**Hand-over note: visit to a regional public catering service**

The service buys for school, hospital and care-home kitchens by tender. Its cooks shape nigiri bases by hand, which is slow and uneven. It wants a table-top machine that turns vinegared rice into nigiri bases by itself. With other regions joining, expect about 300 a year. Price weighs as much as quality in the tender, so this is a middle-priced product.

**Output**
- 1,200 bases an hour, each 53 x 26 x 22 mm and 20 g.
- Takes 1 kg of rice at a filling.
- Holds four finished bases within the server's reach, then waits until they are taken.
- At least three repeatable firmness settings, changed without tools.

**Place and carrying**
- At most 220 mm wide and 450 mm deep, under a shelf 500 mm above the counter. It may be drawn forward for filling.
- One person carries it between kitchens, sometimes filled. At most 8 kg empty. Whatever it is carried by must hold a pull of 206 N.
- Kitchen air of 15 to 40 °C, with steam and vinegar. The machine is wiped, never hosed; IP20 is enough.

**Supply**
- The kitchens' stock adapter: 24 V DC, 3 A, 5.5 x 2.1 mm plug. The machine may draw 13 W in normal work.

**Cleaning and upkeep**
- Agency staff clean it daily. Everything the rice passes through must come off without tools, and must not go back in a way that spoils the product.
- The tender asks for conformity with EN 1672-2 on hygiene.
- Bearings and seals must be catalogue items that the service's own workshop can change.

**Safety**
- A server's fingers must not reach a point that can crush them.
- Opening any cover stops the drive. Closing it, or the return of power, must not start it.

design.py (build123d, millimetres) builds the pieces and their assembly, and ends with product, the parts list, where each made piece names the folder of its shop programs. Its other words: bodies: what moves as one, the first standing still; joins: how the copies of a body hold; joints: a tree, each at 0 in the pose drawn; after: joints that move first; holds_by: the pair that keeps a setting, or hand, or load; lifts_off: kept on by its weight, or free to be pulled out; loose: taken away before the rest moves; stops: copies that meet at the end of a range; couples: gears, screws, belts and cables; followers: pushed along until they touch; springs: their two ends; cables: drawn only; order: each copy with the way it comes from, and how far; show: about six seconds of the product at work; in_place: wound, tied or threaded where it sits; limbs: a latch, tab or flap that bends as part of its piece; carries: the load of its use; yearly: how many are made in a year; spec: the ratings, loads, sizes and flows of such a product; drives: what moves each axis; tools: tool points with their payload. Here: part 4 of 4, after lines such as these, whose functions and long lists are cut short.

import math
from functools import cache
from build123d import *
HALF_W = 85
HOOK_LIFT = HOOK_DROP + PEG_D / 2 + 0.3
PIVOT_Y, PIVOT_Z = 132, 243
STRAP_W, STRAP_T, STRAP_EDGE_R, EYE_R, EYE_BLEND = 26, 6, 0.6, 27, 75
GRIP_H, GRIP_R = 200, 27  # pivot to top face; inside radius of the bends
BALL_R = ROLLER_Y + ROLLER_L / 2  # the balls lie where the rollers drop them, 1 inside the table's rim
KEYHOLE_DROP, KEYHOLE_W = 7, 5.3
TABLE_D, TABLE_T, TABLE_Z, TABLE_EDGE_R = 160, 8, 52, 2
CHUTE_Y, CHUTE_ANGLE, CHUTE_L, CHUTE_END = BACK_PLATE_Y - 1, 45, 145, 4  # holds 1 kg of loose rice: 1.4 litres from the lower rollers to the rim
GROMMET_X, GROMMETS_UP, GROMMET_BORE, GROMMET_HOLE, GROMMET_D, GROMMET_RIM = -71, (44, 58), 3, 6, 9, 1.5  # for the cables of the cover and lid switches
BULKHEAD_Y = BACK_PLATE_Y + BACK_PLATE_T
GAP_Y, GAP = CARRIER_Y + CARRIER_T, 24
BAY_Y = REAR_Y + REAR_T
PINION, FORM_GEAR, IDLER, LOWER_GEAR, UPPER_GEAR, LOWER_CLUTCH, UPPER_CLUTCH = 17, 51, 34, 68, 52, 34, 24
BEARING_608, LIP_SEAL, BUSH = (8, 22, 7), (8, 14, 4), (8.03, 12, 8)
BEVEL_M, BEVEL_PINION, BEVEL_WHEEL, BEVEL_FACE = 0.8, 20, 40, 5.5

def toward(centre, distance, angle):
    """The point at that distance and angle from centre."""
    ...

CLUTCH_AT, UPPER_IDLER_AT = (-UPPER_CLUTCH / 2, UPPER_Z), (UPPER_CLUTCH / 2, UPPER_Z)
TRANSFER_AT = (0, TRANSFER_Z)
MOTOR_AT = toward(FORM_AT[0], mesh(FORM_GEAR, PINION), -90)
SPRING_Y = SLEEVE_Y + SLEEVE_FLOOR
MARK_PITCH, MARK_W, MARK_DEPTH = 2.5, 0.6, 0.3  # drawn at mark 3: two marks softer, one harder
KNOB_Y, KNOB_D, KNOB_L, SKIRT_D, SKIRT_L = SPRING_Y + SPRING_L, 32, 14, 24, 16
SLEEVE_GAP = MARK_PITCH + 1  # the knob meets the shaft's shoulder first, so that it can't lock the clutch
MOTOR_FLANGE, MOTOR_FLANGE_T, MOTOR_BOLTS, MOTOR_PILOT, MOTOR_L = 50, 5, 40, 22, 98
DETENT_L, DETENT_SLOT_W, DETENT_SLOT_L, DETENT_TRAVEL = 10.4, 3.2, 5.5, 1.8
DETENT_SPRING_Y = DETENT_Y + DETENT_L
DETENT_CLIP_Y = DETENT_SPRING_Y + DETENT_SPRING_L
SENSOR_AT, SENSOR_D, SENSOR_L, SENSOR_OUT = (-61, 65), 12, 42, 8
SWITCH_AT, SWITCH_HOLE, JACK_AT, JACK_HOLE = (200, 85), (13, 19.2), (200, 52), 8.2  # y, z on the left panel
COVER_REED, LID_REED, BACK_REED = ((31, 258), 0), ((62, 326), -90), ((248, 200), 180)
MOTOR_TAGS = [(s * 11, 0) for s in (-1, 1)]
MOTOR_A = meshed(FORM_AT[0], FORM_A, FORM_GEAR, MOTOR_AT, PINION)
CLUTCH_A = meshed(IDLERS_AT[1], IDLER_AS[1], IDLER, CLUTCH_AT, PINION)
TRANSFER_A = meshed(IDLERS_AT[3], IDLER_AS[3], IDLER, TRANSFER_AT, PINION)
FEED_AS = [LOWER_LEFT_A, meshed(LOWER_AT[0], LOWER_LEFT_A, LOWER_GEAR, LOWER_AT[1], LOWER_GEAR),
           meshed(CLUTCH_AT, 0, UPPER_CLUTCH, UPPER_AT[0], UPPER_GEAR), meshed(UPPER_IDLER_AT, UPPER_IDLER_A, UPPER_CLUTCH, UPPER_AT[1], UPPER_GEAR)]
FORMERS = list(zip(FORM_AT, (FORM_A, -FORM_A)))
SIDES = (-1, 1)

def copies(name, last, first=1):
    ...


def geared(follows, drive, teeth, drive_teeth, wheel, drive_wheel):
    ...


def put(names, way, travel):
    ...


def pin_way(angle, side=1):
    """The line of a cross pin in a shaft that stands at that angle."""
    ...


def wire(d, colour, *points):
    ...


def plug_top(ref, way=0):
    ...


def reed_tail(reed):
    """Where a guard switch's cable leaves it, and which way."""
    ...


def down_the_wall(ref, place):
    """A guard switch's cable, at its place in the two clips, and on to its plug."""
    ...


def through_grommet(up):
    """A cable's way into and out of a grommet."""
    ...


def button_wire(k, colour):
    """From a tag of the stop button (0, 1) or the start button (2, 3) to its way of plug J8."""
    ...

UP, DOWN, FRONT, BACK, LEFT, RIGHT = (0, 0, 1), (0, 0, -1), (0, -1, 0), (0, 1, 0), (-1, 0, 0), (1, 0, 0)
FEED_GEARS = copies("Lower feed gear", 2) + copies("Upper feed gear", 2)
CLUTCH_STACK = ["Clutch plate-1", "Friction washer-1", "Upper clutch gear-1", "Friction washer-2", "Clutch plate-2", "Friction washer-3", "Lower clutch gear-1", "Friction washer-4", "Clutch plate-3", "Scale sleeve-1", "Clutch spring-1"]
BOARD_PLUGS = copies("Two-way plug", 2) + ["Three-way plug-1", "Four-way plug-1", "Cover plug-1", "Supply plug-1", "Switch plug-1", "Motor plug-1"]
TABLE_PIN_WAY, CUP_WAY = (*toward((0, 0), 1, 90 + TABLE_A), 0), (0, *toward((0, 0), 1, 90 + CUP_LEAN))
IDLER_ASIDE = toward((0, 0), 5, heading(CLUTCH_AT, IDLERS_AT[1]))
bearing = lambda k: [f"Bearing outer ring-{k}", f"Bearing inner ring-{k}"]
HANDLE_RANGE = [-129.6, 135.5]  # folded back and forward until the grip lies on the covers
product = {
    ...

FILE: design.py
    "stops": [
        {"joint": "pressure plate", "at": 0, "between": ["Clutch plate-3", "Friction washer-4"]},
        {"joint": "pressure plate", "at": SLEEVE_GAP, "between": ["Scale sleeve-1", "Hardness knob-1"]},
        {"joint": "detent", "at": 0, "between": ["Detent collar-1", "Table pinion-1"]},
        {"joint": "detent", "at": DETENT_TRAVEL, "between": ["Detent collar-1", "Short spring pin-3"]},
        {"joint": "hardness", "at": -360 * MARK_PITCH, "between": ["Hardness knob-1", "Clutch shaft-1"]},
        {"joint": "hardness", "at": 720 * MARK_PITCH, "between": ["Hardness knob-1", "E-clip-1"]},
        {"joint": "handle", "at": HANDLE_RANGE[0], "between": ["Handle-1", "Back cover-1"]},
        {"joint": "handle", "at": HANDLE_RANGE[1], "between": ["Handle-1", "Front cover-1"]},
    ],
    # One ball for each 60 degrees of the forming rollers; meanwhile the table turns steadily on by 90.
    # The feed ratios are those of the empty machine, 90 and 83 degrees a ball; in rice each pair slips, and turns only as far as the pockets take it.
    "couples": [
        geared("forming right", "forming left", FORM_GEAR, FORM_GEAR, "Forming gear-2", "Forming gear-1"),
        geared("motor", "forming left", PINION, FORM_GEAR, "Motor pinion-1", "Forming gear-1"),
        geared("feed idler 1", "forming left", IDLER, FORM_GEAR, "Idler gear-1", "Forming gear-1"),
        geared("feed idler 2", "feed idler 1", IDLER, IDLER, "Idler gear-2", "Idler gear-1"),
        geared("clutch", "feed idler 2", PINION, IDLER, "Pinion-1", "Idler gear-2"),
        geared("lower feed left", "clutch", LOWER_GEAR, LOWER_CLUTCH, "Lower feed gear-1", "Lower clutch gear-1"),
        geared("lower feed right", "lower feed left", LOWER_GEAR, LOWER_GEAR, "Lower feed gear-2", "Lower feed gear-1"),
        geared("upper feed left", "clutch", UPPER_GEAR, UPPER_CLUTCH, "Upper feed gear-1", "Upper clutch gear-1"),
        geared("upper idler", "clutch", UPPER_CLUTCH, UPPER_CLUTCH, "Upper idler gear-1", "Upper clutch gear-1"),
        geared("upper feed right", "upper idler", UPPER_GEAR, UPPER_CLUTCH, "Upper feed gear-2", "Upper idler gear-1"),
        geared("table idler 1", "motor", IDLER, PINION, "Idler gear-3", "Motor pinion-1"),
        geared("table idler 2", "table idler 1", IDLER, IDLER, "Idler gear-4", "Idler gear-3"),
        geared("table pinion", "table idler 2", PINION, IDLER, "Table pinion-1", "Idler gear-4"),
        # The shaft follows its pinion only until the detent cams out
        {"follows": "transfer", "drive": "table pinion", "ratio": 1, "between": ["Detent collar-1", "Table pinion-1"]},
        geared("table", "transfer", BEVEL_WHEEL, BEVEL_PINION, "Bevel wheel-1", "Bevel pinion-1"),
    ],
    "springs": [{"copy": "Clutch spring-1", "from": ["pressure plate", [CLUTCH_AT[0], SPRING_Y, CLUTCH_AT[1]]], "to": ["hardness", [CLUTCH_AT[0], KNOB_Y, CLUTCH_AT[1]]]},
                {"copy": "Detent spring-1", "from": ["detent", [TRANSFER_AT[0], DETENT_SPRING_Y, TRANSFER_AT[1]]], "to": ["transfer", [TRANSFER_AT[0], DETENT_CLIP_Y, TRANSFER_AT[1]]]}],
    # 1.5 N m at the gearmotor through 17:51, and its current limit at the peak; 20 degrees a second is 10 rpm there, one ball in 3 s
    "drives": [{"joint": "forming left", "by": ["Gearmotor case-1", "Gearmotor output-1"], "rated": 4.2, "peak": 7, "speed": 20}],
    "tools": [{"on": "Turntable-1", "at": [0, BALL_R, TABLE_Z], "payload_kg": 0.12}],
    # Supply: 24 V, 3 A at most, from the external adapter (not drawn) through the jack (J1), a 1.1 A resettable fuse, the power switch (J2) and a polarity diode.
    # Motor rail: 24 V through relay K1, whose contact closes on 2.4 A at most, as the rail's capacitor charges through R7. Its coil takes 8 mA through the guard switches of front cover (J3), lid (J6) and back cover (J7) and the stop button (J8) in series, so that any one cuts the drive.
    # The start button (J8) pulls K1 in, and its second contact holds it: after a stop, an opened or lifted guard or a loss of power, the drive stays dead until start is pressed again.
    # Gearmotor: 0.42 A at its rated load, limited to 0.64 A by its DRV8871 bridge (J5); a TLC555 with a trimmer sets the speed, up to about 1,300 balls an hour.
    # Logic rail: 5 V, 10 mA, from a 78L05. Table sensor: 24 V, 20 mA (J4); it lets the timer run only while it sees no ball, so that the first ball of four, or a loose lead, stops the drive.
    "cables": [
        *[wire(1.8, colour, ((-HALF_W + 13, JACK_AT[0] - s * 2, JACK_AT[1]), RIGHT), ((plug_top("J1", s)[0] - 5, plug_top("J1")[1] - 4 - s, 45), (0.6, 0.5, -0.6)), (plug_top("J1", s), DOWN)) for s, colour in ((-1, "red"), (1, "black"))],
        *[wire(1.8, "red", ((-HALF_W + 17, SWITCH_AT[0], SWITCH_AT[1] + s * 3.5), RIGHT), ((-56 + 2 * s, SWITCH_AT[0] + 2, 72), DOWN), ((-40 + 2 * s, SWITCH_AT[0] + 6, 54 + s), (1, 0.5, 0)), (plug_top("J2", s), DOWN)) for s in SIDES],
        wire(3, "grey", reed_tail(COVER_REED), ((GROMMET_X, 86, 270), (0, 1, 0.5)), *through_grommet(GROMMETS_UP[0]), ((GROMMET_X, 130, 257), BACK), ((GROMMET_X, 148, 257), BACK), ((-74, 172, 235), DOWN), *down_the_wall("J3", -90)),
        wire(3, "grey", reed_tail(LID_REED), ((GROMMET_X, 78, 283), BACK), *through_grommet(GROMMETS_UP[1]), ((GROMMET_X, 146, 266), BACK), ((-73, 177, 235), DOWN), *down_the_wall("J6", 30)),
        wire(3, "grey", reed_tail(BACK_REED), ((-75, 196, 200), FRONT), *down_the_wall("J7", 150)),
        *[button_wire(k, colour) for k, colour in enumerate(("red", "red", "green", "green"))],
        wire(3.5, "black", ((SENSOR_AT[0], BULKHEAD_Y - SENSOR_OUT + SENSOR_L, SENSOR_AT[1]), BACK), ((SENSOR_AT[0], BAY_Y + 2, SENSOR_AT[1] - 2), (0, 1, -0.3)), ((-40, 152, 48), (1, 0.6, -0.3)), (plug_top("J4"), DOWN)),
        *[wire(1.6, colour, ((MOTOR_AT[0] + x, BAY_Y + MOTOR_L + 1, MOTOR_AT[1]), BACK), ((MOTOR_AT[0] + x + 9, BAY_Y + MOTOR_L + 9, MOTOR_AT[1] - 6), (1, 0, -0.6)), ((14 + 2 * s, 232, 56), (0.1, -0.4, -0.9)), (plug_top("J5", s), DOWN))
          for s, (x, _), colour in zip(SIDES, MOTOR_TAGS, ("red", "black"))],
    ],
    "order": [
        {"put": ["Floor plate-1"]},
        put(copies("Clinch nut M4", 4), UP, 10), put(copies("Standoff", 4), DOWN, 12),
        put(copies("Rubber foot", 4), DOWN, 10), put(copies("Floor screw", 4), DOWN, 15),
        {"group": "table bearing", "steps": [{"put": ["Table block-1"]}, put("Table spindle-1", DOWN, 50)]},
        put("@table bearing", UP, 20),
        {"group": "bulkhead", "steps": [
            {"put": ["Bulkhead-1"]}, put("Weld nut-1", RIGHT, 10), put("Weld nut-2", LEFT, 10), put(copies("Clinch nut M4", 6, 5), UP, 10),
            put("Table sensor-1", BACK, 20), put("Sensor nut-1", FRONT, 15), put("Sensor nut-2", BACK, 40)]},
        put("@bulkhead", UP, 20), put(copies("Floor screw", 6, 5), DOWN, 15),
        {"group": "carrier", "steps": [{"put": ["Bearing carrier-1"]}, put("Pinion bush-1", BACK, 15), put(copies("Spacer", 4), BACK, 10)]},
        # The table block is screwed down once its pilot sits in the carrier
        put("@carrier", BACK, 70), put(copies("Plate stud", 4), FRONT, 25), put(copies("Housing screw", 4), DOWN, 20),
        {"group": "transfer", "steps": [
            {"put": ["Transfer shaft-1"]}, put("Table pinion-1", BACK, 45), put("Detent collar-1", BACK, 35), put("Short spring pin-3", pin_way(TRANSFER_A), 18),
            put("Detent spring-1", BACK, 25), put("Large E-clip-1", UP, 15)]},
        put("Bevel pinion-1", UP, 25), put("@transfer", BACK, 100), put("Set screw-1", pin_way(TRANSFER_A), 15),
        put("Bevel wheel-1", UP, 35), put("Set screw-2", [-v for v in TABLE_PIN_WAY], 20),
        # Each bearing is pressed on its shaft by its inner ring, and slides into its housing by hand
        *[step for k, (_, angle) in enumerate(FORMERS, 1) for step in (
            {"group": f"forming shaft {k}", "steps": [{"put": [f"Forming shaft-{k}"]}, put(f"Forming gear-{k}", BACK, 35), put(f"Long spring pin-{k}", pin_way(angle), 25), put(bearing(k), FRONT, 75)]},
            put(f"@forming shaft {k}", BACK, 80))],
        *[step for k in range(1, 5) for step in (
            {"group": f"feed shaft {k}", "steps": [{"put": [f"Feed shaft-{k}"]}, put(bearing(k + 2), FRONT, 70)]},
            put(f"@feed shaft {k}", BACK, 75))],
        {"group": "clutch shaft", "steps": [{"put": ["Clutch shaft-1"]}, put("Pinion-1", FRONT, 30), put("Short spring pin-2", pin_way(CLUTCH_A), 18), put(bearing(7), FRONT, 12), put(bearing(14), BACK, 95)]},
        put("@clutch shaft", BACK, 20),
        # The idler next to the clutch shaft passes beside its rear bearing, and is then slid into mesh
        {"put": ["Idler gear-2"], "path": [[IDLER_ASIDE[0], 0, IDLER_ASIDE[1]], [0, GAP + BEARING_608[2], 0]]},
        *[put(f"Idler gear-{k}", BACK, 15) for k in (1, 3, 4)], put(copies("Idler axle", 4), BACK, 25),
        # The roller shafts are backed up at their tips for the rear bearings; the clutch shaft, whose tip is shut in, got both of its own on the bench
        *[put(bearing(k), BACK, 95) for k in range(8, 14)],
        put("Rear plate-1", BACK, 95), put(copies("Spacer screw", 4), BACK, 20),
        # The shaft seals go in from the front, through the bulkhead and home on their shoulders, and are changed without opening the gearbox
        put(copies("Lip seal", 6), FRONT, 45), {"put": copies("Hole seal", 6), "in_place": "poured"}, put(copies("Roller driver", 2), FRONT, 45),
        *[put(f"Drive pin-{k}", pin_way(angle), 14) for k, (_, angle) in enumerate(FORMERS, 1)],
        {"group": "gearmotor", "steps": [{"put": ["Gearmotor case-1", "Gearmotor output-1"]}, put("Motor pinion-1", FRONT, 25), put("Short spring pin-1", pin_way(MOTOR_A), 18)]},
        put("@gearmotor", BACK, 45), put(copies("Motor screw", 4), BACK, 15),
        put("Upper idler gear-1", BACK, 15), put("Idler axle-5", BACK, 25), put(copies("Upper feed gear", 2), BACK, 30),
        *[put(f"Long spring pin-{k + 3}", pin_way(FEED_AS[k]), 22) for k in (2, 3)],
        *[step for k in (0, 1) for step in (put(FEED_GEARS[k], BACK, 20), put(f"Long spring pin-{k + 3}", pin_way(FEED_AS[k], -1), 22))],
        *[put(piece, BACK, 80) for piece in CLUTCH_STACK], put("Hardness knob-1", BACK, 40), put("E-clip-1", UP, 10),
        {"group": "board", "steps": [{"put": ["Control board-1"]}, put(BOARD_PLUGS, UP, 10)]},
        put("@board", UP, 15), put(copies("Board screw", 4), UP, 10),
        {"group": "base", "steps": [{"put": ["Base-1"]}, put("Lip seal-7", UP, 10)]},
        {"put": ["@base"], "path": [[0, 0, 30], [0, -110, 0]]}, put(copies("Housing screw", 8, 5), DOWN, 20), put("Short spring pin-4", TABLE_PIN_WAY, 20),
        {"group": "left side", "steps": [
            {"put": ["Left panel-1"]}, put("Power switch-1", LEFT, 25), put("Power jack-1", LEFT, 20), put("Jack nut-1", RIGHT, 15),
            put(["Stop button-1", "Start button-1"], LEFT, 25), put(copies("Button nut", 2), RIGHT, 20),
            put(copies("Guard switch", 3), RIGHT, 10), put(copies("Switch screw", 6), RIGHT, 15), put(copies("Cable clip", 2), RIGHT, 10)]},
        {"group": "bay guard", "steps": [{"put": ["Bay guard-1"]}, put(copies("Grommet", 2), (0, *toward((0, 0), 1, CHUTE_ANGLE + 90)), 8)]},
        put("@left side", LEFT, 30), put("@bay guard", RIGHT, 170), put("Right panel-1", RIGHT, 30), put(copies("Housing screw", 14, 9), DOWN, 20),
        *[step for k in (1, 2) for step in (
            {"group": f"tie {k}", "steps": [{"put": [f"Rear tie-{k}"]}, put(f"Clinch nut M4-{k + 6}", FRONT, 8)]},
            put(f"@tie {k}", BACK, 30))],
        put(copies("Housing screw", 18, 15), BACK, 20), {"put": ["Seam seal-1"], "in_place": "poured"},
        # The handle's legs are sprung apart over the free wave springs
        put("Wave spring-1", LEFT, 10), put("Wave spring-2", RIGHT, 10), put("Handle-1", UP, 140),
        put("Pivot sleeve-1", LEFT, 25), put("Pivot sleeve-2", RIGHT, 25), put("Pivot screw-1", LEFT, 30), put("Pivot screw-2", RIGHT, 30),
        {"group": "back cover", "steps": [{"put": ["Back cover-1"]}, put("Magnet-2", FRONT, 12)]},
        put("@back cover", BACK, 20), put(copies("Thumbscrew", 2), BACK, 20),
        # The washable parts, in the reverse of their cleaning order
        {"put": ["Turntable-1"], "path": [[0, 0, 10], [0, -170, 0]]},
        put("Back roller plate-1", FRONT, 80), put("Forming roller-1", FRONT, 70), put("Forming roller-2", FRONT, 70),
        put(copies("Feed roller", 4), FRONT, 70), {"put": ["Front roller plate-1"], "path": [[0, 0, KEYHOLE_DROP], [0, -30, 0]]},
        {"group": "front cover", "steps": [{"put": ["Front cover-1"]}, put("Window-1", BACK, 50), put("Badge-1", FRONT, 10), put("Cover magnet-1", BACK, 25), put("Cover cap-1", UP, 20)]},
        {"put": ["@front cover"], "path": [[0, 0, HOOK_LIFT], [0, -80, 0]]},
        {"group": "hopper", "steps": [{"put": ["Hopper-1"]}, put("Hopper front-1", FRONT, 10)]},
        {"put": ["@hopper"], "path": [[0, 0, 90], [0, 125, 0], [0, 0, 40]]},
        {"group": "lid", "steps": [{"put": ["Magnet cup-1"]}, put("Magnet-1", CUP_WAY, 12), put("Lid-1", CUP_WAY, 10)]},
        put("@lid", UP, 30),
        put(copies("Rice ball", 4), UP, 8),
    ],
    "show": [{"move": {"handle": -100}, "seconds": 1}, {"move": {"lid": 40}, "seconds": 0.6}, {"move": {"lid": 0}, "seconds": 0.6}, {"move": {"forming left": 240}, "seconds": 4, "steady": True}],
    "carries": [{"on": ["Hopper-1"], "newtons": 10}, {"on": ["Turntable-1"], "newtons": 1.2}],
    "spec": {"size": [None, 340, None], "grams": 6000, "volts": 24, "watts": 13, "ip": 20,
             "loads": [{"on": "Handle-1", "newtons": 206, "way": [0, 0, 1], "at": [0, PIVOT_Y, PIVOT_Z + GRIP_H - STRAP_T]}]},
}
